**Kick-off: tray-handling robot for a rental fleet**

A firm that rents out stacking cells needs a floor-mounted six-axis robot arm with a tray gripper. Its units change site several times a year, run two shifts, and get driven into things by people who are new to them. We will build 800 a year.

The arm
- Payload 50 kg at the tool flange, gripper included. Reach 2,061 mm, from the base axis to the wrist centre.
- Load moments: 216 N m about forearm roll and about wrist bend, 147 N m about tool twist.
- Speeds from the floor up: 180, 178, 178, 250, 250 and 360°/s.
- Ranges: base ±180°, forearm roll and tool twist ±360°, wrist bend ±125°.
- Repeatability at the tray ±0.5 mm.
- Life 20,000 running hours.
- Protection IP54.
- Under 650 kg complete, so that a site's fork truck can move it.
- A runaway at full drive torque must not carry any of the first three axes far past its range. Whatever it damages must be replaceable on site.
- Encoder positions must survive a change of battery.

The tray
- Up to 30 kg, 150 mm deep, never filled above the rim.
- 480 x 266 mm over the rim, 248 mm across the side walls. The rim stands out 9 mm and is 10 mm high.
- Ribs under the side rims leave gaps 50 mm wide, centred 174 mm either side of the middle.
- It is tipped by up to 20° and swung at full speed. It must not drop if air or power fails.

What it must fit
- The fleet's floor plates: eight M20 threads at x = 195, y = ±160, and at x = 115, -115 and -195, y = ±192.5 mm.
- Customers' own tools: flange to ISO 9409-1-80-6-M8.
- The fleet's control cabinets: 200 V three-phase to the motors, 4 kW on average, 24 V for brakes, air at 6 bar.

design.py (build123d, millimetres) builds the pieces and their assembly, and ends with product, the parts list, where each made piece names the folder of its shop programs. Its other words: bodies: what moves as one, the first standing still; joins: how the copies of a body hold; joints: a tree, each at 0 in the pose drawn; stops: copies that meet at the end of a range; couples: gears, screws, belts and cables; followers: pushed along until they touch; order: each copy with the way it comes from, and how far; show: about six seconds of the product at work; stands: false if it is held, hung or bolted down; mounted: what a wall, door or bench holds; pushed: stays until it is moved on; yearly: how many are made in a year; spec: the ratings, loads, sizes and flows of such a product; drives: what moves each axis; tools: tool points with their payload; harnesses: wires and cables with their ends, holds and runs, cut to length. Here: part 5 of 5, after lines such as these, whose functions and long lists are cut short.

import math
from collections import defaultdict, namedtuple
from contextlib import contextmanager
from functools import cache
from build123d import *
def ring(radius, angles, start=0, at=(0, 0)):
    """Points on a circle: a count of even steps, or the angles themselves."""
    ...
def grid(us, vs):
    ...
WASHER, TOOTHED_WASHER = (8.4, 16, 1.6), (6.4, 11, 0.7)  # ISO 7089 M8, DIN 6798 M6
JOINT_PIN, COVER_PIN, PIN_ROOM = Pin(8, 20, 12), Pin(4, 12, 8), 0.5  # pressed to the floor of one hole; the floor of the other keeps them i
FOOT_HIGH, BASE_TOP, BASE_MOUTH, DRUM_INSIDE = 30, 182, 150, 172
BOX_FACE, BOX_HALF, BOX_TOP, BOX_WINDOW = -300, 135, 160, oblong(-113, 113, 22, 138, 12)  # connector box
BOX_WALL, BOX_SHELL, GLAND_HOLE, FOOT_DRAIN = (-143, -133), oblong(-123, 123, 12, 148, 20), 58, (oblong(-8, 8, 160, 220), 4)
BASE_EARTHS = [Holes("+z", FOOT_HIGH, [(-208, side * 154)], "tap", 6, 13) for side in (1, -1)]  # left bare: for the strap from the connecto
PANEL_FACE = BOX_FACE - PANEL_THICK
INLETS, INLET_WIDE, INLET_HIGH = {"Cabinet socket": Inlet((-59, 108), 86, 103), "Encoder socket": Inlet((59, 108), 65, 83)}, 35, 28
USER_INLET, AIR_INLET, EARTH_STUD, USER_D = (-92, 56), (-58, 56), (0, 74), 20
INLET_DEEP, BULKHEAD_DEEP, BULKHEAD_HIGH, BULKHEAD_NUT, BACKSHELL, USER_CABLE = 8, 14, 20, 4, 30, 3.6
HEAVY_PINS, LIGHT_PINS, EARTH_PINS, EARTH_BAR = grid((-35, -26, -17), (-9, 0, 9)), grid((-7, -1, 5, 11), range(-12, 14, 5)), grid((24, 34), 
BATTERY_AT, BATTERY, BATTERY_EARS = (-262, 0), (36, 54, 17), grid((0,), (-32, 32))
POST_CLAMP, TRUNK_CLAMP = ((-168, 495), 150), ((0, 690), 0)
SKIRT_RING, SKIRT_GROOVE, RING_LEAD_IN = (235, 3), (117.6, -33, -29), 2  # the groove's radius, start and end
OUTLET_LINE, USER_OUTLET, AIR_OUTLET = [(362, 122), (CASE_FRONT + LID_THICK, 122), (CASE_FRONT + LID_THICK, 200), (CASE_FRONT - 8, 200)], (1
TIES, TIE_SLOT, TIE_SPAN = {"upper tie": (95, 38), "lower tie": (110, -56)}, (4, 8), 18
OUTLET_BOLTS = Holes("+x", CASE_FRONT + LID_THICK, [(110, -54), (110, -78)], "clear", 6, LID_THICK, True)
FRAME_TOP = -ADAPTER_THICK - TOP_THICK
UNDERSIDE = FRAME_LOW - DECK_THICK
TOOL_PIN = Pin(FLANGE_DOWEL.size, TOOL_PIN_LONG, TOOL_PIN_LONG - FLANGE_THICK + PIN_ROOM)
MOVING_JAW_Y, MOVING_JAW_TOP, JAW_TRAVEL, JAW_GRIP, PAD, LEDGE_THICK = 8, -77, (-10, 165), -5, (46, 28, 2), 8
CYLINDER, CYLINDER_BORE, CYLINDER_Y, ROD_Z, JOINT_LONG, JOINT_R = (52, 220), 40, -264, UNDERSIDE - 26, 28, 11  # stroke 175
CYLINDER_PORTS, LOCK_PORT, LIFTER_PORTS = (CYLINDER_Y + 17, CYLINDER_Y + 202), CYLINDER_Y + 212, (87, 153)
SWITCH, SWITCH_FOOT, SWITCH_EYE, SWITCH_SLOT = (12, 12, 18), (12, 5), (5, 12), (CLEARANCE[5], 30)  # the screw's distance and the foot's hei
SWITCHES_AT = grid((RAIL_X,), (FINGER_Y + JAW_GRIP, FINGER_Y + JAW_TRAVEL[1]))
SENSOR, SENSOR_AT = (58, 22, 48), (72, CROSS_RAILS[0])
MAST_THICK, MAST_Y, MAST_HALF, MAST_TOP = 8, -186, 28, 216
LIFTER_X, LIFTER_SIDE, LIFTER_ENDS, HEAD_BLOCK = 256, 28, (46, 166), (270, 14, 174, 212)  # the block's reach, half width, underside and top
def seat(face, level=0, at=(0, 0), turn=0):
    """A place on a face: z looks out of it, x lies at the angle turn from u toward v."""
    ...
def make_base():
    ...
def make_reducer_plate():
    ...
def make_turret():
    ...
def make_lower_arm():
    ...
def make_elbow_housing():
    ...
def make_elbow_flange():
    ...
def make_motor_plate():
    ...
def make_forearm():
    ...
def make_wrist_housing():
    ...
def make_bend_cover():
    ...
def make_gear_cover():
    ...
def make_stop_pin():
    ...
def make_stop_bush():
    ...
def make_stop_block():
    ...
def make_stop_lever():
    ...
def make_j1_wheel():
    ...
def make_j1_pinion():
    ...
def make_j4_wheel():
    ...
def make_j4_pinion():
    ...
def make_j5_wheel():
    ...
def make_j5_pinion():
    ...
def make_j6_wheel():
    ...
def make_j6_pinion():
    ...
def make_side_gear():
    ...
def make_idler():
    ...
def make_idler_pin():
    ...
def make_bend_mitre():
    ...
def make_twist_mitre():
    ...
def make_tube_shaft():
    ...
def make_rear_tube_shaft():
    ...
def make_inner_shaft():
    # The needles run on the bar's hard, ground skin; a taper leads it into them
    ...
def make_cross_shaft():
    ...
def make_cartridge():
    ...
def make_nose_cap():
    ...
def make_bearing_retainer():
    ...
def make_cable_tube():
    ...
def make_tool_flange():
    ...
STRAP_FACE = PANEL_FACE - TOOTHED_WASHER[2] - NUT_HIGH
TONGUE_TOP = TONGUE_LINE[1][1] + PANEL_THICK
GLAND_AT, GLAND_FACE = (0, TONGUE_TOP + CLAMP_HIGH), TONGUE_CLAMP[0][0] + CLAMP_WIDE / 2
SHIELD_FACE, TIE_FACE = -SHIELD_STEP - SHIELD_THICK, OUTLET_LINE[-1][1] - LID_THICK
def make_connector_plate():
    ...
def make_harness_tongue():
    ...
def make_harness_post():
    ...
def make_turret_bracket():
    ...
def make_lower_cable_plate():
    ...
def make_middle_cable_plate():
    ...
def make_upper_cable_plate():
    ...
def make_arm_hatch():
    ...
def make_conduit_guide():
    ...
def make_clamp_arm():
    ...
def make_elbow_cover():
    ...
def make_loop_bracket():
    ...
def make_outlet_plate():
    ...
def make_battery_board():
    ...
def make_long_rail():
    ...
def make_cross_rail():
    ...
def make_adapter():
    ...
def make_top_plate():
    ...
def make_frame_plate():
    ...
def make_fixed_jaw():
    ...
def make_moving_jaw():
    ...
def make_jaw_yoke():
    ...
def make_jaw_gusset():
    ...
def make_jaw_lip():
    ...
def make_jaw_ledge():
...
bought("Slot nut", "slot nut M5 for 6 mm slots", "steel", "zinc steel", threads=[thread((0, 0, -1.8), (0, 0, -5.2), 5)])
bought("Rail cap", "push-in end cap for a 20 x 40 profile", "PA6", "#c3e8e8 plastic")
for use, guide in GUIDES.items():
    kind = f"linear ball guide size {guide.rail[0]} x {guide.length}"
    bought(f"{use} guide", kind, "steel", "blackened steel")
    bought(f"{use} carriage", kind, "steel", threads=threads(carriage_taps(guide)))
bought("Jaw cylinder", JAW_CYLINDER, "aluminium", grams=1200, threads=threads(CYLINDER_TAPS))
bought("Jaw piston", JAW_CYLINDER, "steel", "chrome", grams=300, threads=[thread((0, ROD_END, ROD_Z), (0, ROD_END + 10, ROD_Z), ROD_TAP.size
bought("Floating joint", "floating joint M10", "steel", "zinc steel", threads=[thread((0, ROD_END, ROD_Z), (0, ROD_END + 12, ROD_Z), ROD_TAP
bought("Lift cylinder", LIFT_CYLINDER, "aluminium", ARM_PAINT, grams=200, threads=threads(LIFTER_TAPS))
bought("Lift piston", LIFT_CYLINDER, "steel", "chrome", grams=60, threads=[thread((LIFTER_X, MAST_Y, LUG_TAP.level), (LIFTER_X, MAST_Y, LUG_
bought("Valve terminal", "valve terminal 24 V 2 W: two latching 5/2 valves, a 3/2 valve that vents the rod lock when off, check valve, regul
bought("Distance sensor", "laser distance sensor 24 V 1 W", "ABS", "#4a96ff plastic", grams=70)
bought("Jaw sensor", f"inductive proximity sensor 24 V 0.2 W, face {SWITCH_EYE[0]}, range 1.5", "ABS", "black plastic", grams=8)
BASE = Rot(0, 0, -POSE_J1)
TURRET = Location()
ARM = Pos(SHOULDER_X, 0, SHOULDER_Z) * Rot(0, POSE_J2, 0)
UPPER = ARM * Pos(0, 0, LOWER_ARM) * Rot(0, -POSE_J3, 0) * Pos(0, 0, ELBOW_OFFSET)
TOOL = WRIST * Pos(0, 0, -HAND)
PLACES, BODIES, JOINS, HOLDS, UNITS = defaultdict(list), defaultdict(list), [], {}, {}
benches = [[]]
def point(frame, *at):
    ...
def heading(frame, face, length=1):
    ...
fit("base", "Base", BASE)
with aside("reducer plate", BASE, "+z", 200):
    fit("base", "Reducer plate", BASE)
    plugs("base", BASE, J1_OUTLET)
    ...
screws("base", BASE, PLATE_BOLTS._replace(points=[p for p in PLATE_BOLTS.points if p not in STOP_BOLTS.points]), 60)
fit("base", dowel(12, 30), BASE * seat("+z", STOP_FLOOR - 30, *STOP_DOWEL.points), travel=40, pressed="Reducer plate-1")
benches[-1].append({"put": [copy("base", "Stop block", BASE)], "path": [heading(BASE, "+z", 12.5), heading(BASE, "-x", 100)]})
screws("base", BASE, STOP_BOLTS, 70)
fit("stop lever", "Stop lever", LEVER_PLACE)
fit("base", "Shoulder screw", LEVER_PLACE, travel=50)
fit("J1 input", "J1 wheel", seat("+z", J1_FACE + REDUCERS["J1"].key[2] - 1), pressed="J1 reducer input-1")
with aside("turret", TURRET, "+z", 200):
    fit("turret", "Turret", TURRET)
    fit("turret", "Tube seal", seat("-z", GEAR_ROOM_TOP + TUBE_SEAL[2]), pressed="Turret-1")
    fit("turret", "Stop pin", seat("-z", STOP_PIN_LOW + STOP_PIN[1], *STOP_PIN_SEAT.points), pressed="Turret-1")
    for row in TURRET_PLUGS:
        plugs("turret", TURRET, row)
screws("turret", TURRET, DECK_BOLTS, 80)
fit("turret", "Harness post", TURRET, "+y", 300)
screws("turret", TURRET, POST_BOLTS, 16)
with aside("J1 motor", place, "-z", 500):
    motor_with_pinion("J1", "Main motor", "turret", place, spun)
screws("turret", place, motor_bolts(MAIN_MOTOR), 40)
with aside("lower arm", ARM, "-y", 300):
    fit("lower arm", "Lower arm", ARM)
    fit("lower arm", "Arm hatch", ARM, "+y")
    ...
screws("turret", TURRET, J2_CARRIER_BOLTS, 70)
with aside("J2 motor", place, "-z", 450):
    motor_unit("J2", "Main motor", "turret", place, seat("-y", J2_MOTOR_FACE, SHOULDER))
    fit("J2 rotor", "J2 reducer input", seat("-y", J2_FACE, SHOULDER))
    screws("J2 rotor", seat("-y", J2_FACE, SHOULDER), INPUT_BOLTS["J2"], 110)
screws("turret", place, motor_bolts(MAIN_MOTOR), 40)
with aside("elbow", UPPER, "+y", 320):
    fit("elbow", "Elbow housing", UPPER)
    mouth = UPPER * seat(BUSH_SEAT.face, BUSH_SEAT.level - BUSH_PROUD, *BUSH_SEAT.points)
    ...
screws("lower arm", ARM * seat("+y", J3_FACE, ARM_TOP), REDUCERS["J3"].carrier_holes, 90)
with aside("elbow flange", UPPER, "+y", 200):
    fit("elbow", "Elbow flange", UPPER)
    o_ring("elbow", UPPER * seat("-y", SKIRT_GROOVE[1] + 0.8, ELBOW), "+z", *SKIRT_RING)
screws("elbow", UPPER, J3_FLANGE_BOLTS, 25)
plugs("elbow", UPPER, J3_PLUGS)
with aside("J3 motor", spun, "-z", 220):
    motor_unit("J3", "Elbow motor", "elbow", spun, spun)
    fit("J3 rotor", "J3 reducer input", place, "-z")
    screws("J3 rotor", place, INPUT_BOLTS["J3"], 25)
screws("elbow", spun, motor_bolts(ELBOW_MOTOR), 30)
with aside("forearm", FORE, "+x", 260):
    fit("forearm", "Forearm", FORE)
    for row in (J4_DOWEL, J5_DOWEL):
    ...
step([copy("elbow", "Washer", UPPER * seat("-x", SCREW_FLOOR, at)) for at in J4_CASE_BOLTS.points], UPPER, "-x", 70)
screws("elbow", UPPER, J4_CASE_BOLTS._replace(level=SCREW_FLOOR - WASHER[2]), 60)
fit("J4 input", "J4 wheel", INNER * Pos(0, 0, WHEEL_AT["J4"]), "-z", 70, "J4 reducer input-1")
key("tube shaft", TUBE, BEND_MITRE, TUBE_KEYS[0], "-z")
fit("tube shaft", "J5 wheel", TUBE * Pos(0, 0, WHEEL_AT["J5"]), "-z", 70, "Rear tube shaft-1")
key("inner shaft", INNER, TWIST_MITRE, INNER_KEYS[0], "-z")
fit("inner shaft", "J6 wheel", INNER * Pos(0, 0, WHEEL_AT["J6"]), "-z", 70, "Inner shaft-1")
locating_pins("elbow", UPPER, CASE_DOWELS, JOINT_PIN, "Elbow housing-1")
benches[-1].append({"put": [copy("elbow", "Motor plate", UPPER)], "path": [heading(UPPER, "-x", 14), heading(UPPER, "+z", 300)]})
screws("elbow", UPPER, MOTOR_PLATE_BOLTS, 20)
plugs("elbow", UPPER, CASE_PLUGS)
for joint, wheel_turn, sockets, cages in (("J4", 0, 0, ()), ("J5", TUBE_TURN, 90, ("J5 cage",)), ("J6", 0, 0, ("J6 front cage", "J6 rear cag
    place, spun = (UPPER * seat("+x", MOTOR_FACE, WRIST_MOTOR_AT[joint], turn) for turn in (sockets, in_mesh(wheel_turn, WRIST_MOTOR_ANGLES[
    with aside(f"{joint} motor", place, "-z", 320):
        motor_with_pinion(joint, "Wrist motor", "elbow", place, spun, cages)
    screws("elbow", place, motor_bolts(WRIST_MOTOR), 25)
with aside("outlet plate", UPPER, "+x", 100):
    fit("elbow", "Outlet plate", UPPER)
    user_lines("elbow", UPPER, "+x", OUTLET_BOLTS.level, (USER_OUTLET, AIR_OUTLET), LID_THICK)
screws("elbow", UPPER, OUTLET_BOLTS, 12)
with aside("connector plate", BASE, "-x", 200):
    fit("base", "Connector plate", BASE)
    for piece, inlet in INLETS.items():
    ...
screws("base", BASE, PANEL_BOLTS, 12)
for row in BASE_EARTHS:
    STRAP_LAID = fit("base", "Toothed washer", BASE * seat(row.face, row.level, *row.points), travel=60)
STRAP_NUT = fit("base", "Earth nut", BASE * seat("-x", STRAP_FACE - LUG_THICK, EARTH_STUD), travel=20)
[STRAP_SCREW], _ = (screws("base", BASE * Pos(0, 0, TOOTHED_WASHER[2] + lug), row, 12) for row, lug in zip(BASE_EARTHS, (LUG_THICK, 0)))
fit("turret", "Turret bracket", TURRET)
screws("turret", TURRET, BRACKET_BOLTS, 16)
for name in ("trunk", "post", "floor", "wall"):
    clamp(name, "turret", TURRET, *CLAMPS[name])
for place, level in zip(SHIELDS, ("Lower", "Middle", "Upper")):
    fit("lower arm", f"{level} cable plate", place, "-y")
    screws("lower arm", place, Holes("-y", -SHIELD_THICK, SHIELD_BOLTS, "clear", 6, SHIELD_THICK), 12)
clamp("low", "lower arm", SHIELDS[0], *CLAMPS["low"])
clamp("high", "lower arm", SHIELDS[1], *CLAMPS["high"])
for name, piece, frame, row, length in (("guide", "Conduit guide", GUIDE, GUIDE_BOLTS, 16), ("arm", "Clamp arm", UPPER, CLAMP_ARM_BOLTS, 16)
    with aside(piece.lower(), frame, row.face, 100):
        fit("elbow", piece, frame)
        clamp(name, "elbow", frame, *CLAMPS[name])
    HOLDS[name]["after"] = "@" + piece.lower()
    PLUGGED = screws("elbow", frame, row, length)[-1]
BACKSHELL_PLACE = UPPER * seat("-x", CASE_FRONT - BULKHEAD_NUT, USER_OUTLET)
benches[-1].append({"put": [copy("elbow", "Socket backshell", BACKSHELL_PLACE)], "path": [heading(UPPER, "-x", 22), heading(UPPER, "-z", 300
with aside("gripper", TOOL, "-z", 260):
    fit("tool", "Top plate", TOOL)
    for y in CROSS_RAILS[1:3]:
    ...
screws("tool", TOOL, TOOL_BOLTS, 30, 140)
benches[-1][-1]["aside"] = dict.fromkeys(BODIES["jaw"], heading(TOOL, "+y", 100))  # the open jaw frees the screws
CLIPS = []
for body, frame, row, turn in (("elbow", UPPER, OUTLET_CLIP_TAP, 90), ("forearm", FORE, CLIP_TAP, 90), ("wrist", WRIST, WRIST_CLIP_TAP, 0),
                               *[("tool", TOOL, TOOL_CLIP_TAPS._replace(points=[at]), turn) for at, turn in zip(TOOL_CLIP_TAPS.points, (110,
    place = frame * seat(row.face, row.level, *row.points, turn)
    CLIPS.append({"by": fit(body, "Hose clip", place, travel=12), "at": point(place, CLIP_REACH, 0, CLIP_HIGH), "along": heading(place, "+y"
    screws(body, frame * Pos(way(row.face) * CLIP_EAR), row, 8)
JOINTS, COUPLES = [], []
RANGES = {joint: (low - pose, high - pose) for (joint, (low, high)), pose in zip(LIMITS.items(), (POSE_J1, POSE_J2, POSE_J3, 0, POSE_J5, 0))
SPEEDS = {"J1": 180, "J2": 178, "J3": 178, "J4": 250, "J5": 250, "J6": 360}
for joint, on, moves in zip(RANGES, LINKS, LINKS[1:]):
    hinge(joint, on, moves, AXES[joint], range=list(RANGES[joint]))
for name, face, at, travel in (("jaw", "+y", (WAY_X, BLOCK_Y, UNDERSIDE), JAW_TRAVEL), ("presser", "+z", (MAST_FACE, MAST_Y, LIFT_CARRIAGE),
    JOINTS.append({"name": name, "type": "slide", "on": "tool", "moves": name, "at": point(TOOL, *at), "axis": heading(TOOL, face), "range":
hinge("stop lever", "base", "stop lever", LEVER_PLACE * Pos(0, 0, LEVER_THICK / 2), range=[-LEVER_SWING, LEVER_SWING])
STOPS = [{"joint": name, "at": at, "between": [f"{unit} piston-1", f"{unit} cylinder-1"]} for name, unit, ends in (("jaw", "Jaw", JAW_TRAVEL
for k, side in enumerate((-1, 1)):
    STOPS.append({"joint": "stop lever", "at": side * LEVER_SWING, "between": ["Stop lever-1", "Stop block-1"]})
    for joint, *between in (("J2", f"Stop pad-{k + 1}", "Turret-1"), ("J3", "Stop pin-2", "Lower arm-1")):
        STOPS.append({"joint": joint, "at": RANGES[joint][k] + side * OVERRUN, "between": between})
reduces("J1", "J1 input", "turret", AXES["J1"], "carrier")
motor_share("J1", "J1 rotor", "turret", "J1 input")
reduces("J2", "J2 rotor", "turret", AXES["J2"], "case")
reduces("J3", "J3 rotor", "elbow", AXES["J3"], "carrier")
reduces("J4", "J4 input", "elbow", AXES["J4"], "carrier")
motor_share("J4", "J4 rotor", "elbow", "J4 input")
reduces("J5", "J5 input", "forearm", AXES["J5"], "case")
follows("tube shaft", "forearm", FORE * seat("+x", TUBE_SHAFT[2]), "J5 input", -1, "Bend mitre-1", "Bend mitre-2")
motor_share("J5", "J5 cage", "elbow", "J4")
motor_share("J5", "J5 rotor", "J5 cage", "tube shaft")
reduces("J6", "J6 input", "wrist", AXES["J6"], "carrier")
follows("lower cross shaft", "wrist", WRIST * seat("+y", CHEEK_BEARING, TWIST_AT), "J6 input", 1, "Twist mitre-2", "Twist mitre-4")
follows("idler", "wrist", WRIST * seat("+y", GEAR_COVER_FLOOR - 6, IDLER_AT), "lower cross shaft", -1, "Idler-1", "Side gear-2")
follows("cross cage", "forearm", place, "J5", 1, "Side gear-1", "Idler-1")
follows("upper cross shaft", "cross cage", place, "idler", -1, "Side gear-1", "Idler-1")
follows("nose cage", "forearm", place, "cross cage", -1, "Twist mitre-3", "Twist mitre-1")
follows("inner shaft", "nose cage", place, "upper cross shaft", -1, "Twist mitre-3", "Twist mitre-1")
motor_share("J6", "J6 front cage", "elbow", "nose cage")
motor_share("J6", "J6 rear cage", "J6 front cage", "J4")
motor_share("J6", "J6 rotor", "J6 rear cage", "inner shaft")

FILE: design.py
# ======== Wiring
# The cabinet is left out. It holds the six servo amplifiers with their current limits, the fuses, the brake relays, the air supply and the stop circuit that cuts the drives.
# Power socket: 200 V three-phase, 19 A to J1, 28 to J2, 13 to J3, 5.5 to each wrist motor, and 2.5 times that for a second; 24 V, 1 A to each brake; earth.
# Encoder socket: 5 V, 0.15 A and a screened data pair to each encoder. The battery board gives each 3.6 V while the cabinet is off.
# User socket and air port: 24 V, 0.3 A with IO-Link, and 6 bar, by way of the elbow to the gripper's valve terminal, its cylinders and sensors.

POWER = {"J1": (6, 19), "J2": (6, 28), "J3": (2.5, 13), "J4": (0.75, 5.5), "J5": (0.75, 5.5), "J6": (0.75, 5.5)}  # mm2, amps
USER_CORES = [["+24V", "1", "1", "brown", 0.3], ["0V", "3", "3", "blue", 0.3], ["IO-Link", "4", "4", "black", 0.05]]
CONDUIT = "grey conduit 22"


def end(on, by, frame, at, face, **more):
    return {"on": on, "by": by, "at": point(frame, *at), "out": heading(frame, face), **more}


def contacts(on, place, spots, amps, mm2, by="solder"):
    middle = [sum(along) / len(spots) for along in zip(*spots)]
    return end(on, by, place, (*middle, 0), "+z", amps=amps, mm2=mm2, pins={str(k): point(place, u, v, 0) for k, (u, v) in enumerate(spots, 1)})


def branch(frame, at, along):
    return {"at": point(frame, *at), "along": [round(b - a, 3) for a, b in zip(point(frame), point(frame, *along))]}


def run(frame, *via, **more):
    return {"via": [point(frame, *stop) if isinstance(stop, tuple) else stop for stop in via], **more}


def hose(start, finish, d):
    return {"kind": "PU air hose", "d": d, "from": start, "to": finish}


def signal(start, finish, cores):
    return {"kind": "3x0.14 robot cable", "d": USER_CABLE, "from": start, "to": finish, "cores": cores}


def arm_harness():
    inside, high = PANEL_FACE + INLET_DEEP, GLAND_AT[1]
    inlet = BASE * seat("+x", inside, INLETS["Cabinet socket"].at)
    ends = {
        "heavy": contacts("Cabinet socket-1", inlet, HEAVY_PINS, 40, 6),
        "light": contacts("Cabinet socket-1", inlet, LIGHT_PINS, 10, 2.5),
        "bar": contacts("Cabinet socket-1", inlet * Pos(0, 0, EARTH_BAR[1]), EARTH_PINS, 40, 6, "ferrule"),
        "encoders": contacts("Encoder socket-1", BASE * seat("+x", inside, INLETS["Encoder socket"].at), grid(range(-20, 21, 8), range(-7, 9, 5)), 10, 2.5),
        "jackets": {"by": "strip", **branch(BASE, (-246, 46, 86), (0.8, -0.5, -0.3))},
        "user": contacts("User socket-2", BASE * seat("+x", PANEL_FACE + BULKHEAD_DEEP, USER_INLET), ring(3, 4), 10, 1),
        "air": end("Air port-2", "fitting", BASE, (PANEL_FACE + BULKHEAD_DEEP, *AIR_INLET), "+x"),
        "earth": end(EARTH_SCREW, "ring M6", BASE, (BOX_FACE, *EARTH_STUD), "+z", row=heading(BASE, "+x")),
        "backup": {"board": "Battery board-1", "ref": "J3"},
        "user out": end("User socket-1", "M23 6", BACKSHELL_PLACE, (0, 0, BACKSHELL), "+z", drawn="Socket backshell-1", fitted_in_place=True, after=PLUGGED),
        "air out": end("Air port-1", "fitting", UPPER, (OUTLET_BOLTS.level - BULKHEAD_DEEP, *AIR_OUTLET), "-x", after=PLUGGED),
    }
    free = {group: (f"{group}.{pin}" for group, pin in grid((group,), ends[group]["pins"])) for group in ("heavy", "light", "bar", "encoders")}
    wires = [["PE", next(free["bar"]), "earth.1", "6 mm2 green-yellow PTFE flex"]]
    cables = [signal("user", "user out", USER_CORES), hose("air", "air out", 6)]
    for k, (joint, (size, amps)) in enumerate(POWER.items()):
        unit = UNITS[joint]
        for use, plug, mouth in zip(("power", "encoder"), ("M23 6" if size > 2.5 else "M17 6", "M12 8"), motor_sockets(unit["motor"])):
            ends[f"{joint} {use}"] = end(unit["housing"], plug, unit["place"], mouth, "+z", keyed="marked with its axis", after=PLUGGED)
        if size > 4:
            ends[f"{joint} power"].update(amps=30, mm2=size)  # high-current contacts
        cores = [*((f"{joint} {phase}", "heavy" if amps > ends["light"]["amps"] else "light", f"{size} mm2 {colour} PTFE flex", amps) for phase, colour in zip("UVW", ("red", "white", "blue"))),
                 ("PE", "bar", f"{size} mm2 green-yellow PTFE flex", 0), (f"{joint} brake+", "light", "0.25 mm2 orange flex", 1), (f"{joint} brake-", "light", "0.25 mm2 black flex", 1)]
        wires += [[net, next(free[group]), f"{joint} power.{pin}", wire, load] for pin, (net, group, wire, load) in enumerate(cores, 1)]
        # One jacket holds an encoder's six cores from its plug to the sealed box in the base, where the battery's pair parts from the rest
        cores = [*((f"{joint} {net}", next(free["encoders"]), colour, load) for net, colour, load in (("+5V", "red", 0.15), ("0V", "black", 0.15), ("data+", "blue", 0.02), ("data-", "white", 0.02))),
                 ("BAT", f"backup.{2 * k + 1}", "orange", 0.001), ("0BAT", f"backup.{2 * k + 2}", "grey", 0.001)]
        wires += [[net, source, f"jackets.{6 * k + pin}", f"0.14 mm2 {colour} flex", load] for pin, (net, source, colour, load) in enumerate(cores, 1)]
        cables.append({"kind": "6x0.14 screened robot cable", "d": 5, "from": "jackets", "to": f"{joint} encoder",
                       "cores": [[net, str(6 * k + pin), str(pin), colour, load] for pin, (net, _, colour, load) in enumerate(cores, 1)]})
    holds = {**HOLDS, "box": branch(BASE, (-195, 0, high), (1, 0, 0)), "gland": {"by": "Trunk gland-1", "after": "Trunk gland-1", **branch(BASE, (BOX_WALL[1], 0, high), (1, 0, 0))},
             "turret": branch(TURRET, (0, 0, TRUNK_CLAMP[0][1] + 30), (0, 0, 1)), "main motors": branch(TURRET, (14, 72, 650), (0.1, 0, -1)),
             "elbow": branch(UPPER, (168, -58, 140), (-0.6, 0.8, 0.1)), "far side": branch(UPPER, (95, 185, 12), (0, 0, -1)), "outlets": branch(UPPER, (110, 187, -80), (0, 0, -1)),
             **{name: {"tie": "Outlet plate-1", "after": PLUGGED, **branch(UPPER, (x, TIE_FACE - radius, z), (0, 0, -1))} for (name, (x, z)), radius in zip(TIES.items(), (10, 7))}}
    guide = holds.pop("guide")
    through = [list(Vector(guide["at"]) + Vector(guide["along"]) * along) for along in (45, 22, 0, -22, -45)]
    runs = [
        *[run(BASE, name, length, "box") for name, length in (("heavy", 150), ("light", 135), ("bar", 120), ("jackets", 77), ("user", 145), ("air", 122), ("earth", 130))],
        *[run(BASE, name, 60, "jackets") for name in ("encoders", "backup")],
        run(BASE, "box", 35, "base", 27, "gland"),
        run(BASE, "gland", 730, (-70, 0, 68), (-8, 0, 145), (0, 0, 345), "trunk", 30, "turret", cover="sleeve"),
        run(TURRET, "turret", 215, (3, 38, 768), (8, 76, 725), "main motors", cover="sleeve"),
        run(TURRET, "main motors", 305, (20, 85, 520), (20, 125, 452), (-4, 158, 456), "J1 power", cover="sleeve"),
        run(TURRET, "main motors", 385, (24, 95, 500), (22, 165, 440), (-28, 188, 456), "J1 encoder", cover="sleeve"),
        run(TURRET, "main motors", 120, "J2 power", cover="sleeve"),
        run(TURRET, "main motors", 110, "J2 encoder", cover="sleeve"),
        run(TURRET, "turret", 565, (-25, 8, 785), (-75, 22, 805), (-130, 30, 760), (-135, 0, 660), (-135, -42, 560), "post", 205, (-208, -55, 425), (-240, -85, 372), "floor", 150, (-238, -185, 359), (-205, -225, 362), "wall",
            552, (-22, -275, 470), (95, -310, 570), "low", cover=CONDUIT),
        run(ARM, "low", 275, "high", cover=CONDUIT),
        run(UPPER, "high", 985, point(ARM, 30, -345, 620), point(ARM, 90, -375, 815), *through, (280, -265, -80), (292, -190, -50), (282, -108, 32),
            "arm", 109, (205, -82, 124), "elbow", 107, "lid", 206, (138, 135, 149), (100, 182, 151), "loop", cover=CONDUIT),
        run(UPPER, "elbow", 150, (125, -85, 115), "J5 power", cover="grey sleeve"),
        run(UPPER, "elbow", 145, (120, -62, 112), "J5 encoder", cover="grey sleeve"),
        run(UPPER, "loop", 220, (8, 208, 142), (8, 210, 104), (70, 190, 80), "upper tie", 26, "far side", cover="grey sleeve"),
        run(UPPER, "far side", 115, (92, 160, 62), "J4 power", cover="sleeve"),
        run(UPPER, "far side", 90, "J4 encoder"),
        run(UPPER, "far side", 105, "J6 power", cover="sleeve"),
        run(UPPER, "far side", 140, "J6 encoder"),
        run(UPPER, "far side", 73, "lower tie", 24, "outlets", cover="sleeve"),
        run(UPPER, "outlets", 205, (112, 130, -165), (100, 92, -185), "J3 power", cover="sleeve"),
        run(UPPER, "outlets", 255, (130, 140, -185), (112, 92, -215), "J3 encoder"),
        run(UPPER, "outlets", 75, "user out"),
        run(UPPER, "outlets", 110, "air out"),
    ]
    return {"name": "Arm", "after": BENCH_WIRED, "ends": ends, "holds": holds, "runs": runs, "wires": wires, "cables": cables}


def earth_strap():
    ends = {"plate": end(STRAP_NUT, "ring M6", BASE, (STRAP_FACE, *EARTH_STUD), "+y", row=heading(BASE, "-x")),
            "frame": end(STRAP_SCREW, "ring M6", BASE, (*BASE_EARTHS[0].points[0], FOOT_HIGH + TOOTHED_WASHER[2]), "-x", row=heading(BASE, "+z"))}
    return {"name": "Earth strap", "after": STRAP_LAID, "ends": ends, "runs": [run(BASE, "plate", 230, (-316, 100, 60), (-314, 138, 48), (-282, 155, 38), "frame", dressed=True)],
            "wires": [["PE", "plate.1", "frame.1", "6 mm2 green-yellow"]]}


def battery_leads():
    ends = {"pack": end("Battery-1", "lead", BASE, (BATTERY_AT[0], BATTERY[1] / 2, TONGUE_TOP + BATTERY[2] - 4), "+y"), "board": {"board": "Battery board-1", "ref": "J1"}}
    return {"name": "Battery", "after": "Battery-1", "ends": ends, "runs": [["pack", 70, "board"]],
            "wires": [["PACK1", "pack.1", "board.1", "AWG24 red", 0.001], ["0BAT", "pack.2", "board.2", "AWG24 black", 0.001]]}


def at_valves(port, by):
    return end("Valve terminal-1", by, TOOL * valve_port(port), (0, 0, 0), "+z", keyed="marked with its port")


def under_frame(x, y, off):
    return {"by": "tape", "on": "Frame plate-1", **branch(TOOL, (x, y, UNDERSIDE - off), (0, 1, 0))}

def dress():
    # Air and signals from the elbow to the gripper, with a loop each for J4, J5 and J6
    mouth = OUTLET_BOLTS.level + BULKHEAD_HIGH
    ends = {"user": end("User socket-1", "M23 6", UPPER, (mouth, *USER_OUTLET), "+x"), "supply": end("Air port-1", "fitting", UPPER, (mouth, *AIR_OUTLET), "+x"),
            "bus": at_valves("bus", "M8 4"), "air": at_valves("air", "fitting")}
    holds = {**dict(zip(("outlet", "front", "wrist", "tool", "first", "second"), CLIPS)), "pair": branch(UPPER, (338, 129, -117), (1, 0, 0)), "fork": branch(TOOL, (100, -185, -14), (0, -1, 0))}
    runs = [run(UPPER, "user", 67, "pair"), run(UPPER, "supply", 130, "pair"),
            run(UPPER, "pair", 18, "outlet", 700, (440, 205, -140), (540, 270, -140), (650, 160, -60), (740, 58, -4), "front", cover="grey spiral"),
            run(TOOL, "front", 314, (-95, 75, 250), (-25, 110, 205), (-10, 105, 140), "wrist", 620, (-10, 115, 25), (-105, 240, 10), (-210, 205, 5), (-170, 70, 0), "tool", cover="grey spiral"),
            run(TOOL, "tool", 158, (10, 78, -3), (65, 66, -3), "first", 75, "second", 139, "fork"),
            run(TOOL, "fork", 90, (107, -232, -28), "bus"), run(TOOL, "fork", 118, (94, -232, -30), "air")]
    return {"name": "Dress", "ends": ends, "holds": holds, "runs": runs, "cables": [signal("user", "bus", USER_CORES), hose("supply", "air", 4)]}


def gripper_hoses():
    jaw = [end("Jaw cylinder-1", "fitting", TOOL, (CYLINDER[0] / 2 + 8, y, ROD_Z), "+x") for y in CYLINDER_PORTS]
    lock = end("Jaw cylinder-1", "fitting", TOOL, (-CYLINDER[0] / 2 - 8, LOCK_PORT, ROD_Z), "-x")
    lift = [end("Lift cylinder-1", "fitting", TOOL, (LIFTER_X, MAST_Y + LIFTER_SIDE / 2 + 6, z), "+y") for z in LIFTER_PORTS]
    ways = {"open": (jaw[0], 114, (74, -230, -58), (68, -242, -82)), "close": (jaw[1], 270, (86, -232, -62), (84, -205, -84), (70, -78, -90)),
            "release": (lock, 250, (-30, -128, -48), (-68, -114, -62), (-76, -76, -88)),
            "up": (lift[0], 212, (168, -144, -28), (195, -146, 35), (245, -136, 80)), "down": (lift[1], 270, (168, -134, -28), (205, -150, 60), (245, -138, 142))}
    return [{"name": f"Air {name}", "ends": {"valve": at_valves(name, "fitting"), "port": port}, "runs": [run(TOOL, "valve", *via, "port")], "cables": [hose("valve", "port", 4)]}
            for name, (port, *via) in ways.items()]


def sensor_leads():
    near, far = (end(f"Jaw sensor-{k}", "lead", TOOL, (x + 3, y - SWITCH[1] / 2, UNDERSIDE - 14), "-y") for k, (x, y) in enumerate(SWITCHES_AT, 1))
    ways = {"near": (near, {"a": under_frame(190, 15, 2), "b": under_frame(182, -35, 2), "c": under_frame(182, -130, 2)}, 67, "a", 51, "b", 95, "c", 160, (150, -205, -80), (133, -234, -66)),
            "far": (far, {hold: under_frame(198.5, y, 2) for hold, y in zip("abcd", (180, 120, 0, -130))}, 72, "a", 60, "b", 120, "c", 130, "d", 180, (140, -205, -86), (120, -234, -66)),
            "distance": (end("Distance sensor-1", "lead", TOOL, (SENSOR_AT[0] - 15, SENSOR_AT[1] + SENSOR[1] / 2, FRAME_TOP + 8), "+y"), {}, 130, (35, -222, -40), (14, -190, -52))}
    cores = [*USER_CORES[:2], ["signal", *USER_CORES[2][1:]]]
    return [{"name": f"Sensor {name}", "ends": {"sensor": sensor, "input": at_valves(name, "M8 4")}, "holds": holds, "runs": [run(TOOL, "sensor", *via, "input")], "cables": [signal("sensor", "input", cores)]}
            for name, (sensor, holds, *via) in ways.items()]


HARNESSES = [arm_harness(), earth_strap(), battery_leads(), dress(), *gripper_hoses(), *sensor_leads()]

if __name__ == "__main__":
    assembly = Compound(children=[
        PLACES["Base"][0] * make_base(),  # Base-1
        PLACES["Reducer plate"][0] * make_reducer_plate(),  # Reducer plate-1
        PLACES["J1 reducer case"][0] * make_reducer_case("J1"),  # J1 reducer case-1
        PLACES["J1 reducer carrier"][0] * make_reducer_carrier("J1"),  # J1 reducer carrier-1
        PLACES["J1 reducer seal"][0] * make_reducer_seal("J1"),  # J1 reducer seal-1
        *[place * make_reducer_main_bearing("J1") for place in PLACES["J1 reducer main bearing"]],  # J1 reducer main bearing
        PLACES["J1 reducer input"][0] * make_reducer_input("J1"),  # J1 reducer input-1
        PLACES["O ring 110x1.5"][0] * make_o_ring(110, 1.5),  # O ring 110x1.5-1
        *[place * make_screw(14, 45) for place in PLACES["Screw M14x45"]],  # Screw M14x45
        PLACES["Cable tube"][0] * make_cable_tube(),  # Cable tube-1
        *[place * make_screw(5, 16) for place in PLACES["Screw M5x16"]],  # Screw M5x16
        PLACES["Trunk grommet"][0] * make_trunk_grommet(),  # Trunk grommet-1
        *[place * make_screw(12, 60) for place in PLACES["Screw M12x60"]],  # Screw M12x60
        PLACES["Dowel 12x30"][0] * make_dowel(12, 30),  # Dowel 12x30-1
        PLACES["Stop block"][0] * make_stop_block(),  # Stop block-1
        *[place * make_screw(12, 70) for place in PLACES["Screw M12x70"]],  # Screw M12x70
        PLACES["Stop lever"][0] * make_stop_lever(),  # Stop lever-1
        PLACES["Shoulder screw"][0] * make_shoulder_screw(),  # Shoulder screw-1
        PLACES["J1 wheel"][0] * make_j1_wheel(),  # J1 wheel-1
        PLACES["Turret"][0] * make_turret(),  # Turret-1
        PLACES["Tube seal"][0] * make_tube_seal(),  # Tube seal-1
        *[place * make_stop_pin() for place in PLACES["Stop pin"]],  # Stop pin
        *[place * make_grease_plug() for place in PLACES["Grease plug"]],  # Grease plug
        *[place * make_screw(10, 80) for place in PLACES["Screw M10x80"]],  # Screw M10x80
        PLACES["Harness post"][0] * make_harness_post(),  # Harness post-1
        *[place * make_screw(6, 16) for place in PLACES["Screw M6x16"]],  # Screw M6x16
        *[place * make_harness_clamp() for place in PLACES["Harness clamp"]],  # Harness clamp
        *[place * make_screw(4, 12) for place in PLACES["Screw M4x12"]],  # Screw M4x12
        *[place * make_conduit_clamp() for place in PLACES["Conduit clamp"]],  # Conduit clamp
        *[place * make_motor_housing("Main motor") for place in PLACES["Main motor housing"]],  # Main motor housing
        *[place * make_motor_stator("Main motor") for place in PLACES["Main motor stator"]],  # Main motor stator
        *[place * make_motor_brake("Main motor") for place in PLACES["Main motor brake"]],  # Main motor brake
        *[place * make_motor_encoder("Main motor") for place in PLACES["Main motor encoder"]],  # Main motor encoder
        *[place * make_motor_rotor("Main motor") for place in PLACES["Main motor rotor"]],  # Main motor rotor
        *[place * make_motor_ball_cage("Main motor") for place in PLACES["Main motor ball cage"]],  # Main motor ball cage
        *[place * make_o_ring(118, 2) for place in PLACES["O ring 118x2"]],  # O ring 118x2
        PLACES["J1 pinion"][0] * make_j1_pinion(),  # J1 pinion-1
        PLACES["End washer M8"][0] * make_end_washer(8),  # End washer M8-1
        PLACES["End screw M8"][0] * make_end_screw(8),  # End screw M8-1
        *[place * make_screw(12, 40) for place in PLACES["Screw M12x40"]],  # Screw M12x40
        PLACES["Lower arm"][0] * make_lower_arm(),  # Lower arm-1
        PLACES["Arm hatch"][0] * make_arm_hatch(),  # Arm hatch-1
        *[place * make_screw(5, 10) for place in PLACES["Screw M5x10"]],  # Screw M5x10
        *[place * make_stop_pad() for place in PLACES["Stop pad"]],  # Stop pad
        PLACES["J2 reducer case"][0] * make_reducer_case("J2"),  # J2 reducer case-1
        PLACES["J2 reducer carrier"][0] * make_reducer_carrier("J2"),  # J2 reducer carrier-1
        PLACES["J2 reducer seal"][0] * make_reducer_seal("J2"),  # J2 reducer seal-1
        *[place * make_reducer_main_bearing("J2") for place in PLACES["J2 reducer main bearing"]],  # J2 reducer main bearing
        PLACES["O ring 80x1.5"][0] * make_o_ring(80, 1.5),  # O ring 80x1.5-1
        *[place * make_screw(10, 40) for place in PLACES["Screw M10x40"]],  # Screw M10x40
        *[place * make_screw(14, 70) for place in PLACES["Screw M14x70"]],  # Screw M14x70
        PLACES["J2 reducer input"][0] * make_reducer_input("J2"),  # J2 reducer input-1
        PLACES["Screw M8x110"][0] * make_screw(8, 110),  # Screw M8x110-1
        PLACES["Elbow housing"][0] * make_elbow_housing(),  # Elbow housing-1
        PLACES["Stop bush"][0] * make_stop_bush(),  # Stop bush-1
        PLACES["J3 reducer case"][0] * make_reducer_case("J3"),  # J3 reducer case-1
        PLACES["J3 reducer carrier"][0] * make_reducer_carrier("J3"),  # J3 reducer carrier-1
        PLACES["J3 reducer seal"][0] * make_reducer_seal("J3"),  # J3 reducer seal-1
        *[place * make_reducer_main_bearing("J3") for place in PLACES["J3 reducer main bearing"]],  # J3 reducer main bearing
        PLACES["O ring 194x1.5"][0] * make_o_ring(194, 1.5),  # O ring 194x1.5-1
        *[place * make_screw(14, 90) for place in PLACES["Screw M14x90"]],  # Screw M14x90
        PLACES["Elbow flange"][0] * make_elbow_flange(),  # Elbow flange-1
        PLACES["O ring 235x3"][0] * make_o_ring(*SKIRT_RING),  # O ring 235x3-1
        *[place * make_screw(8, 25) for place in PLACES["Screw M8x25"]],  # Screw M8x25
        PLACES["Elbow motor housing"][0] * make_motor_housing("Elbow motor"),  # Elbow motor housing-1
        PLACES["Elbow motor stator"][0] * make_motor_stator("Elbow motor"),  # Elbow motor stator-1
        PLACES["Elbow motor brake"][0] * make_motor_brake("Elbow motor"),  # Elbow motor brake-1
        PLACES["Elbow motor encoder"][0] * make_motor_encoder("Elbow motor"),  # Elbow motor encoder-1
        PLACES["Elbow motor rotor"][0] * make_motor_rotor("Elbow motor"),  # Elbow motor rotor-1
        *[place * make_motor_ball_cage("Elbow motor") for place in PLACES["Elbow motor ball cage"]],  # Elbow motor ball cage
        PLACES["J3 reducer input"][0] * make_reducer_input("J3"),  # J3 reducer input-1
        *[place * make_screw(5, 25) for place in PLACES["Screw M5x25"]],  # Screw M5x25
        *[place * make_screw(8, 30) for place in PLACES["Screw M8x30"]],  # Screw M8x30
        PLACES["Forearm"][0] * make_forearm(),  # Forearm-1
        *[place * make_diamond_pin(*JOINT_PIN) for place in PLACES["Diamond pin 8x20"]],  # Diamond pin 8x20
        PLACES["Dowel 8x20"][0] * make_dowel(8, 20),  # Dowel 8x20-1
        PLACES["Root seal"][0] * make_root_seal(),  # Root seal-1
        PLACES["Neck seal"][0] * make_neck_seal(),  # Neck seal-1
        PLACES["Rear tube shaft"][0] * make_rear_tube_shaft(),  # Rear tube shaft-1
        PLACES["Steady bearing"][0] * make_steady_bearing(),  # Steady bearing-1
        PLACES["Tube shaft"][0] * make_tube_shaft(),  # Tube shaft-1
        PLACES["Seal ring"][0] * make_seal_ring(),  # Seal ring-1
        PLACES["Bearing 6005 inner ring"][0] * make_bearing_inner_ring("6005"),  # Bearing 6005 inner ring-1
        PLACES["Bearing 6005 outer ring"][0] * make_bearing_outer_ring("6005"),  # Bearing 6005 outer ring-1
        PLACES["Bearing 6005 ball cage"][0] * make_bearing_ball_cage("6005"),  # Bearing 6005 ball cage-1
        *[place * make_shim(25) for place in PLACES["Shim 25"]],  # Shim 25
        *[place * make_key(5) for place in PLACES["Key 5"]],  # Key 5
        PLACES["Retaining ring"][0] * make_retaining_ring(),  # Retaining ring-1
        *[place * make_bend_mitre() for place in PLACES["Bend mitre"]],  # Bend mitre
        PLACES["J4 reducer case"][0] * make_reducer_case("J4"),  # J4 reducer case-1
        PLACES["J4 reducer carrier"][0] * make_reducer_carrier("J4"),  # J4 reducer carrier-1
        PLACES["J4 reducer seal"][0] * make_reducer_seal("J4"),  # J4 reducer seal-1
        *[place * make_reducer_main_bearing("J4") for place in PLACES["J4 reducer main bearing"]],  # J4 reducer main bearing
        PLACES["J4 reducer input"][0] * make_reducer_input("J4"),  # J4 reducer input-1
        PLACES["O ring 94x1.5"][0] * make_o_ring(94, 1.5),  # O ring 94x1.5-1
        *[place * make_screw(10, 100) for place in PLACES["Screw M10x100"]],  # Screw M10x100
        PLACES["Bearing 6805 inner ring"][0] * make_bearing_inner_ring("6805"),  # Bearing 6805 inner ring-1
        PLACES["Bearing 6805 outer ring"][0] * make_bearing_outer_ring("6805"),  # Bearing 6805 outer ring-1
        PLACES["Bearing 6805 ball cage"][0] * make_bearing_ball_cage("6805"),  # Bearing 6805 ball cage-1
        PLACES["Wrist housing"][0] * make_wrist_housing(),  # Wrist housing-1
        *[place * make_cartridge() for place in PLACES["Cartridge"]],  # Cartridge
        *[place * make_bearing_inner_ring("6201") for place in PLACES["Bearing 6201 inner ring"]],  # Bearing 6201 inner ring
        *[place * make_bearing_outer_ring("6201") for place in PLACES["Bearing 6201 outer ring"]],  # Bearing 6201 outer ring
        *[place * make_bearing_ball_cage("6201") for place in PLACES["Bearing 6201 ball cage"]],  # Bearing 6201 ball cage
        *[place * make_cross_shaft() for place in PLACES["Cross shaft"]],  # Cross shaft
        *[place * make_shim(12) for place in PLACES["Shim 12"]],  # Shim 12
        *[place * make_key(4) for place in PLACES["Key 4"]],  # Key 4
        *[place * make_twist_mitre() for place in PLACES["Twist mitre"]],  # Twist mitre
        *[place * make_screw(4, 25) for place in PLACES["Screw M4x25"]],  # Screw M4x25
        *[place * make_side_gear() for place in PLACES["Side gear"]],  # Side gear
        PLACES["Cheek seal"][0] * make_cheek_seal(),  # Cheek seal-1
        PLACES["Bearing 6812 inner ring"][0] * make_bearing_inner_ring("6812"),  # Bearing 6812 inner ring-1
        PLACES["Bearing 6812 outer ring"][0] * make_bearing_outer_ring("6812"),  # Bearing 6812 outer ring-1
        PLACES["Bearing 6812 ball cage"][0] * make_bearing_ball_cage("6812"),  # Bearing 6812 ball cage-1
        PLACES["Inner shaft"][0] * make_inner_shaft(),  # Inner shaft-1
        PLACES["Bearing 6801 inner ring"][0] * make_bearing_inner_ring("6801"),  # Bearing 6801 inner ring-1
        PLACES["Bearing 6801 outer ring"][0] * make_bearing_outer_ring("6801"),  # Bearing 6801 outer ring-1
        PLACES["Bearing 6801 ball cage"][0] * make_bearing_ball_cage("6801"),  # Bearing 6801 ball cage-1
        PLACES["Nose cap"][0] * make_nose_cap(),  # Nose cap-1
        PLACES["Bearing 6001 inner ring"][0] * make_bearing_inner_ring("6001"),  # Bearing 6001 inner ring-1
        PLACES["Bearing 6001 outer ring"][0] * make_bearing_outer_ring("6001"),  # Bearing 6001 outer ring-1
        PLACES["Bearing 6001 ball cage"][0] * make_bearing_ball_cage("6001"),  # Bearing 6001 ball cage-1
        PLACES["Bearing retainer"][0] * make_bearing_retainer(),  # Bearing retainer-1
        *[place * make_screw(3, 6) for place in PLACES["Screw M3x6"]],  # Screw M3x6
        *[place * make_screw(4, 10) for place in PLACES["Screw M4x10"]],  # Screw M4x10
        PLACES["J5 reducer case"][0] * make_reducer_case("J5"),  # J5 reducer case-1
        PLACES["J5 reducer carrier"][0] * make_reducer_carrier("J5"),  # J5 reducer carrier-1
        PLACES["J5 reducer seal"][0] * make_reducer_seal("J5"),  # J5 reducer seal-1
        *[place * make_reducer_main_bearing("J5") for place in PLACES["J5 reducer main bearing"]],  # J5 reducer main bearing
        PLACES["J5 reducer input"][0] * make_reducer_input("J5"),  # J5 reducer input-1
        PLACES["O ring 98x1.5"][0] * make_o_ring(98, 1.5),  # O ring 98x1.5-1
        *[place * make_screw(8, 65) for place in PLACES["Screw M8x65"]],  # Screw M8x65
        PLACES["Bend cover"][0] * make_bend_cover(),  # Bend cover-1
        *[place * make_screw(5, 35) for place in PLACES["Screw M5x35"]],  # Screw M5x35
        PLACES["Dowel 4x12"][0] * make_dowel(4, 12),  # Dowel 4x12-1
        PLACES["Diamond pin 4x12"][0] * make_diamond_pin(*COVER_PIN),  # Diamond pin 4x12-1
        PLACES["Idler"][0] * make_idler(),  # Idler-1
        *[place * make_bearing_inner_ring("6901") for place in PLACES["Bearing 6901 inner ring"]],  # Bearing 6901 inner ring
        *[place * make_bearing_outer_ring("6901") for place in PLACES["Bearing 6901 outer ring"]],  # Bearing 6901 outer ring
        *[place * make_bearing_ball_cage("6901") for place in PLACES["Bearing 6901 ball cage"]],  # Bearing 6901 ball cage
        PLACES["Idler pin"][0] * make_idler_pin(),  # Idler pin-1
        PLACES["Gear cover"][0] * make_gear_cover(),  # Gear cover-1
        *[place * make_end_screw(5) for place in PLACES["End screw M5"]],  # End screw M5
        *[place * make_screw(4, 20) for place in PLACES["Screw M4x20"]],  # Screw M4x20
        PLACES["J6 reducer case"][0] * make_reducer_case("J6"),  # J6 reducer case-1
        PLACES["J6 reducer carrier"][0] * make_reducer_carrier("J6"),  # J6 reducer carrier-1
        PLACES["J6 reducer seal"][0] * make_reducer_seal("J6"),  # J6 reducer seal-1
        *[place * make_reducer_main_bearing("J6") for place in PLACES["J6 reducer main bearing"]],  # J6 reducer main bearing
        PLACES["J6 reducer input"][0] * make_reducer_input("J6"),  # J6 reducer input-1
        PLACES["Tool flange"][0] * make_tool_flange(),  # Tool flange-1
        *[place * make_screw(8, 16) for place in PLACES["Screw M8x16"]],  # Screw M8x16
        *[place * make_washer() for place in PLACES["Washer"]],  # Washer
        *[place * make_screw(8, 60) for place in PLACES["Screw M8x60"]],  # Screw M8x60
        PLACES["J4 wheel"][0] * make_j4_wheel(),  # J4 wheel-1
        PLACES["J5 wheel"][0] * make_j5_wheel(),  # J5 wheel-1
        PLACES["J6 wheel"][0] * make_j6_wheel(),  # J6 wheel-1
        PLACES["Motor plate"][0] * make_motor_plate(),  # Motor plate-1
        *[place * make_screw(6, 20) for place in PLACES["Screw M6x20"]],  # Screw M6x20
        *[place * make_motor_housing("Wrist motor") for place in PLACES["Wrist motor housing"]],  # Wrist motor housing
        *[place * make_motor_stator("Wrist motor") for place in PLACES["Wrist motor stator"]],  # Wrist motor stator
        *[place * make_motor_brake("Wrist motor") for place in PLACES["Wrist motor brake"]],  # Wrist motor brake
        *[place * make_motor_encoder("Wrist motor") for place in PLACES["Wrist motor encoder"]],  # Wrist motor encoder
        *[place * make_motor_rotor("Wrist motor") for place in PLACES["Wrist motor rotor"]],  # Wrist motor rotor
        *[place * make_motor_ball_cage("Wrist motor") for place in PLACES["Wrist motor ball cage"]],  # Wrist motor ball cage
        PLACES["J4 pinion"][0] * make_j4_pinion(),  # J4 pinion-1
        *[place * make_end_washer(5) for place in PLACES["End washer M5"]],  # End washer M5
        PLACES["J5 pinion"][0] * make_j5_pinion(),  # J5 pinion-1
        PLACES["J6 pinion"][0] * make_j6_pinion(),  # J6 pinion-1
        PLACES["Turret bracket"][0] * make_turret_bracket(),  # Turret bracket-1
        PLACES["Lower cable plate"][0] * make_lower_cable_plate(),  # Lower cable plate-1
        *[place * make_screw(6, 12) for place in PLACES["Screw M6x12"]],  # Screw M6x12
        PLACES["Middle cable plate"][0] * make_middle_cable_plate(),  # Middle cable plate-1
        PLACES["Upper cable plate"][0] * make_upper_cable_plate(),  # Upper cable plate-1
        PLACES["Clamp arm"][0] * make_clamp_arm(),  # Clamp arm-1
        PLACES["Conduit guide"][0] * make_conduit_guide(),  # Conduit guide-1
        PLACES["Guide ring"][0] * make_guide_ring(),  # Guide ring-1
        PLACES["Loop bracket"][0] * make_loop_bracket(),  # Loop bracket-1
        *[place * make_screw(6, 14) for place in PLACES["Screw M6x14"]],  # Screw M6x14
        PLACES["Elbow cover"][0] * make_elbow_cover(),  # Elbow cover-1
        PLACES["Outlet plate"][0] * make_outlet_plate(),  # Outlet plate-1
        *[place * make_user_socket() for place in PLACES["User socket"]],  # User socket
        *[place * make_bulkhead_nut() for place in PLACES["Bulkhead nut"]],  # Bulkhead nut
        *[place * make_air_port() for place in PLACES["Air port"]],  # Air port
        *[place * make_toothed_washer() for place in PLACES["Toothed washer"]],  # Toothed washer
        PLACES["Connector plate"][0] * make_connector_plate(),  # Connector plate-1
        PLACES["Cabinet socket"][0] * make_cabinet_socket(),  # Cabinet socket-1
        PLACES["Encoder socket"][0] * make_encoder_socket(),  # Encoder socket-1
        *[place * make_screw(4, 8) for place in PLACES["Screw M4x8"]],  # Screw M4x8
        *[place * make_earth_nut() for place in PLACES["Earth nut"]],  # Earth nut
        *[place * make_board_spacer() for place in PLACES["Board spacer"]],  # Board spacer
        PLACES["Battery board"][0] * make_battery_board(),  # Battery board-1
        *[place * make_screw(3, 14) for place in PLACES["Screw M3x14"]],  # Screw M3x14
        PLACES["Harness tongue"][0] * make_harness_tongue(),  # Harness tongue-1
        PLACES["Battery"][0] * make_battery(),  # Battery-1
        PLACES["Trunk gland"][0] * make_trunk_gland(),  # Trunk gland-1
        PLACES["Socket backshell"][0] * make_socket_backshell(),  # Socket backshell-1
        *[place * make_screw(5, 12) for place in PLACES["Screw M5x12"]],  # Screw M5x12
        PLACES["Top plate"][0] * make_top_plate(),  # Top plate-1
        *[place * make_cross_rail() for place in PLACES["Cross rail"]],  # Cross rail
        *[place * make_slot_nut() for place in PLACES["Slot nut"]],  # Slot nut
        *[place * make_long_rail() for place in PLACES["Long rail"]],  # Long rail
        PLACES["Frame plate"][0] * make_frame_plate(),  # Frame plate-1
        *[place * make_jaw_carriage() for place in PLACES["Jaw carriage"]],  # Jaw carriage
        *[place * make_jaw_guide() for place in PLACES["Jaw guide"]],  # Jaw guide
        *[place * make_screw(3, 10) for place in PLACES["Screw M3x10"]],  # Screw M3x10
        *[place * make_jaw_block() for place in PLACES["Jaw block"]],  # Jaw block
        *[place * make_screw(3, 20) for place in PLACES["Screw M3x20"]],  # Screw M3x20
        PLACES["Jaw flag"][0] * make_jaw_flag(),  # Jaw flag-1
        PLACES["Moving jaw"][0] * make_moving_jaw(),  # Moving jaw-1
        PLACES["Jaw yoke"][0] * make_jaw_yoke(),  # Jaw yoke-1
        PLACES["Floating joint"][0] * make_floating_joint(),  # Floating joint-1
        PLACES["Jaw cylinder"][0] * make_jaw_cylinder(),  # Jaw cylinder-1
        PLACES["Jaw piston"][0] * make_jaw_piston(),  # Jaw piston-1
        PLACES["Fixed jaw"][0] * make_fixed_jaw(),  # Fixed jaw-1
        PLACES["End block"][0] * make_end_block(),  # End block-1
        *[place * make_jaw_gusset() for place in PLACES["Jaw gusset"]],  # Jaw gusset
        *[place * make_screw(4, 16) for place in PLACES["Screw M4x16"]],  # Screw M4x16
        *[place * make_jaw_ledge() for place in PLACES["Jaw ledge"]],  # Jaw ledge
        *[place * make_jaw_lip() for place in PLACES["Jaw lip"]],  # Jaw lip
        *[place * make_jaw_pad() for place in PLACES["Jaw pad"]],  # Jaw pad
        PLACES["Valve terminal"][0] * make_valve_terminal(),  # Valve terminal-1
        *[place * make_jaw_sensor() for place in PLACES["Jaw sensor"]],  # Jaw sensor
        PLACES["Distance sensor"][0] * make_distance_sensor(),  # Distance sensor-1
        PLACES["Shelf"][0] * make_shelf(),  # Shelf-1
        PLACES["Slotted upright"][0] * make_slotted_upright(),  # Slotted upright-1
        PLACES["Mast"][0] * make_mast(),  # Mast-1
        PLACES["Lift carriage"][0] * make_lift_carriage(),  # Lift carriage-1
        PLACES["Lift guide"][0] * make_lift_guide(),  # Lift guide-1
        *[place * make_screw(3, 8) for place in PLACES["Screw M3x8"]],  # Screw M3x8
        PLACES["Slide"][0] * make_slide(),  # Slide-1
        PLACES["Presser bar"][0] * make_presser_bar(),  # Presser bar-1
        PLACES["Lifter mount"][0] * make_lifter_mount(),  # Lifter mount-1
        PLACES["Head block"][0] * make_head_block(),  # Head block-1
        *[place * make_screw(5, 60) for place in PLACES["Screw M5x60"]],  # Screw M5x60
        PLACES["Lift cylinder"][0] * make_lift_cylinder(),  # Lift cylinder-1
        PLACES["Lift piston"][0] * make_lift_piston(),  # Lift piston-1
        PLACES["Rod lug"][0] * make_rod_lug(),  # Rod lug-1
        *[place * make_screw(4, 14) for place in PLACES["Screw M4x14"]],  # Screw M4x14
        *[place * make_screw(4, 35) for place in PLACES["Screw M4x35"]],  # Screw M4x35
        *[place * make_rail_cap() for place in PLACES["Rail cap"]],  # Rail cap
        PLACES["Adapter"][0] * make_adapter(),  # Adapter-1
        PLACES["Diamond pin 8x30"][0] * make_diamond_pin(*TOOL_PIN),  # Diamond pin 8x30-1
        *[place * make_hose_clip() for place in PLACES["Hose clip"]],  # Hose clip
    ])

product = {
    "name": "Six-axis handling robot, 50 kg, with tray gripper",
    "yearly": 800,
    "pieces": PIECES,
    "bodies": BODIES,
    "joins": JOINS,
    "joints": JOINTS,
    "couples": COUPLES,
    "stops": STOPS,
    "followers": [{"joint": "stop lever", "between": ["Stop lever-1", "Stop pin-1"], "pushed": True}],
    "drives": [
        # The J6 motor turns with J4 as well as with J5
        *[{"joint": j, "by": [UNITS[j]["stator"], UNITS[j]["rotor"]], "rated": RATED[j], "peak": 2.5 * RATED[j], "speed": SPEEDS[j], "brake": True, **{"J5": {"with": "J4"}, "J6": {"with": "J5"}}.get(j, {})} for j in RANGES],
        {"joint": "jaw", "by": ["Jaw cylinder-1", "Jaw piston-1"], "rated": 680, "peak": 750, "speed": 200, "brake": True},  # closing and opening, at 6 bar
        {"joint": "presser", "by": ["Lift cylinder-1", "Lift piston-1"], "rated": 180, "peak": 188, "speed": 200},
    ],
    "tools": [{"on": "Tool flange-1", "at": point(TOOL), "payload_kg": 50}],
    "harnesses": HARNESSES,
    "order": benches[0],
    "show": [
        {"move": {"J2": 22, "J3": 6, "J5": -16, "jaw": 165, "presser": 0}, "seconds": 1.2},
        {"move": {"jaw": JAW_GRIP, "presser": -42}, "seconds": 0.9},
        {"move": {"J1": -40, "J2": -12, "J3": 22, "J4": 25, "J5": 30, "J6": 40}, "seconds": 1.4},
        {"move": {"J1": -95, "J2": 26, "J3": 14, "J4": 0, "J5": -12, "J6": 90}, "seconds": 1.4},
        {"move": {"jaw": 165, "presser": 0}, "seconds": 0.9},
        {"move": {"J1": 0, "J2": 0, "J3": 0, "J5": 0, "J6": 0, "jaw": 0, "presser": 0}, "seconds": 1.5},
    ],
    "stands": False,
    "mounted": ["Base-1"],
    "spec": {
        "grams": 561000,
        "volts": 200, "watts": 4000, "ip": 54,
        # As far as the elbow; from there the air goes on through the dress and the valves
        "flows": [{"of": "air", "bar": 6, "in": point(BASE, PANEL_FACE, *AIR_INLET), "out": point(UPPER, OUTLET_BOLTS.level, *AIR_OUTLET), "bore": 4}],
        "loads": [
            *[{"joint": joint, "newton_metres": moment} for joint, moment in (("J4", 216), ("J5", 216), ("J6", 147))],
            *[{"on": f"{side} jaw-1", "newtons": 300, "way": heading(TOOL, "-z")} for side in ("Fixed", "Moving")],  # a tray of 40 kg, with the presser on it
            *[{"on": f"Jaw ledge-{k}", "newtons": 400, "way": heading(TOOL, face)} for k, face in ((2, "-y"), (4, "+y"))],  # half of it, swung at full speed and reach
            *[{"in": f"{unit} cylinder-1", "bar": 6} for unit in ("Jaw", "Lift")],
        ],
    },
}
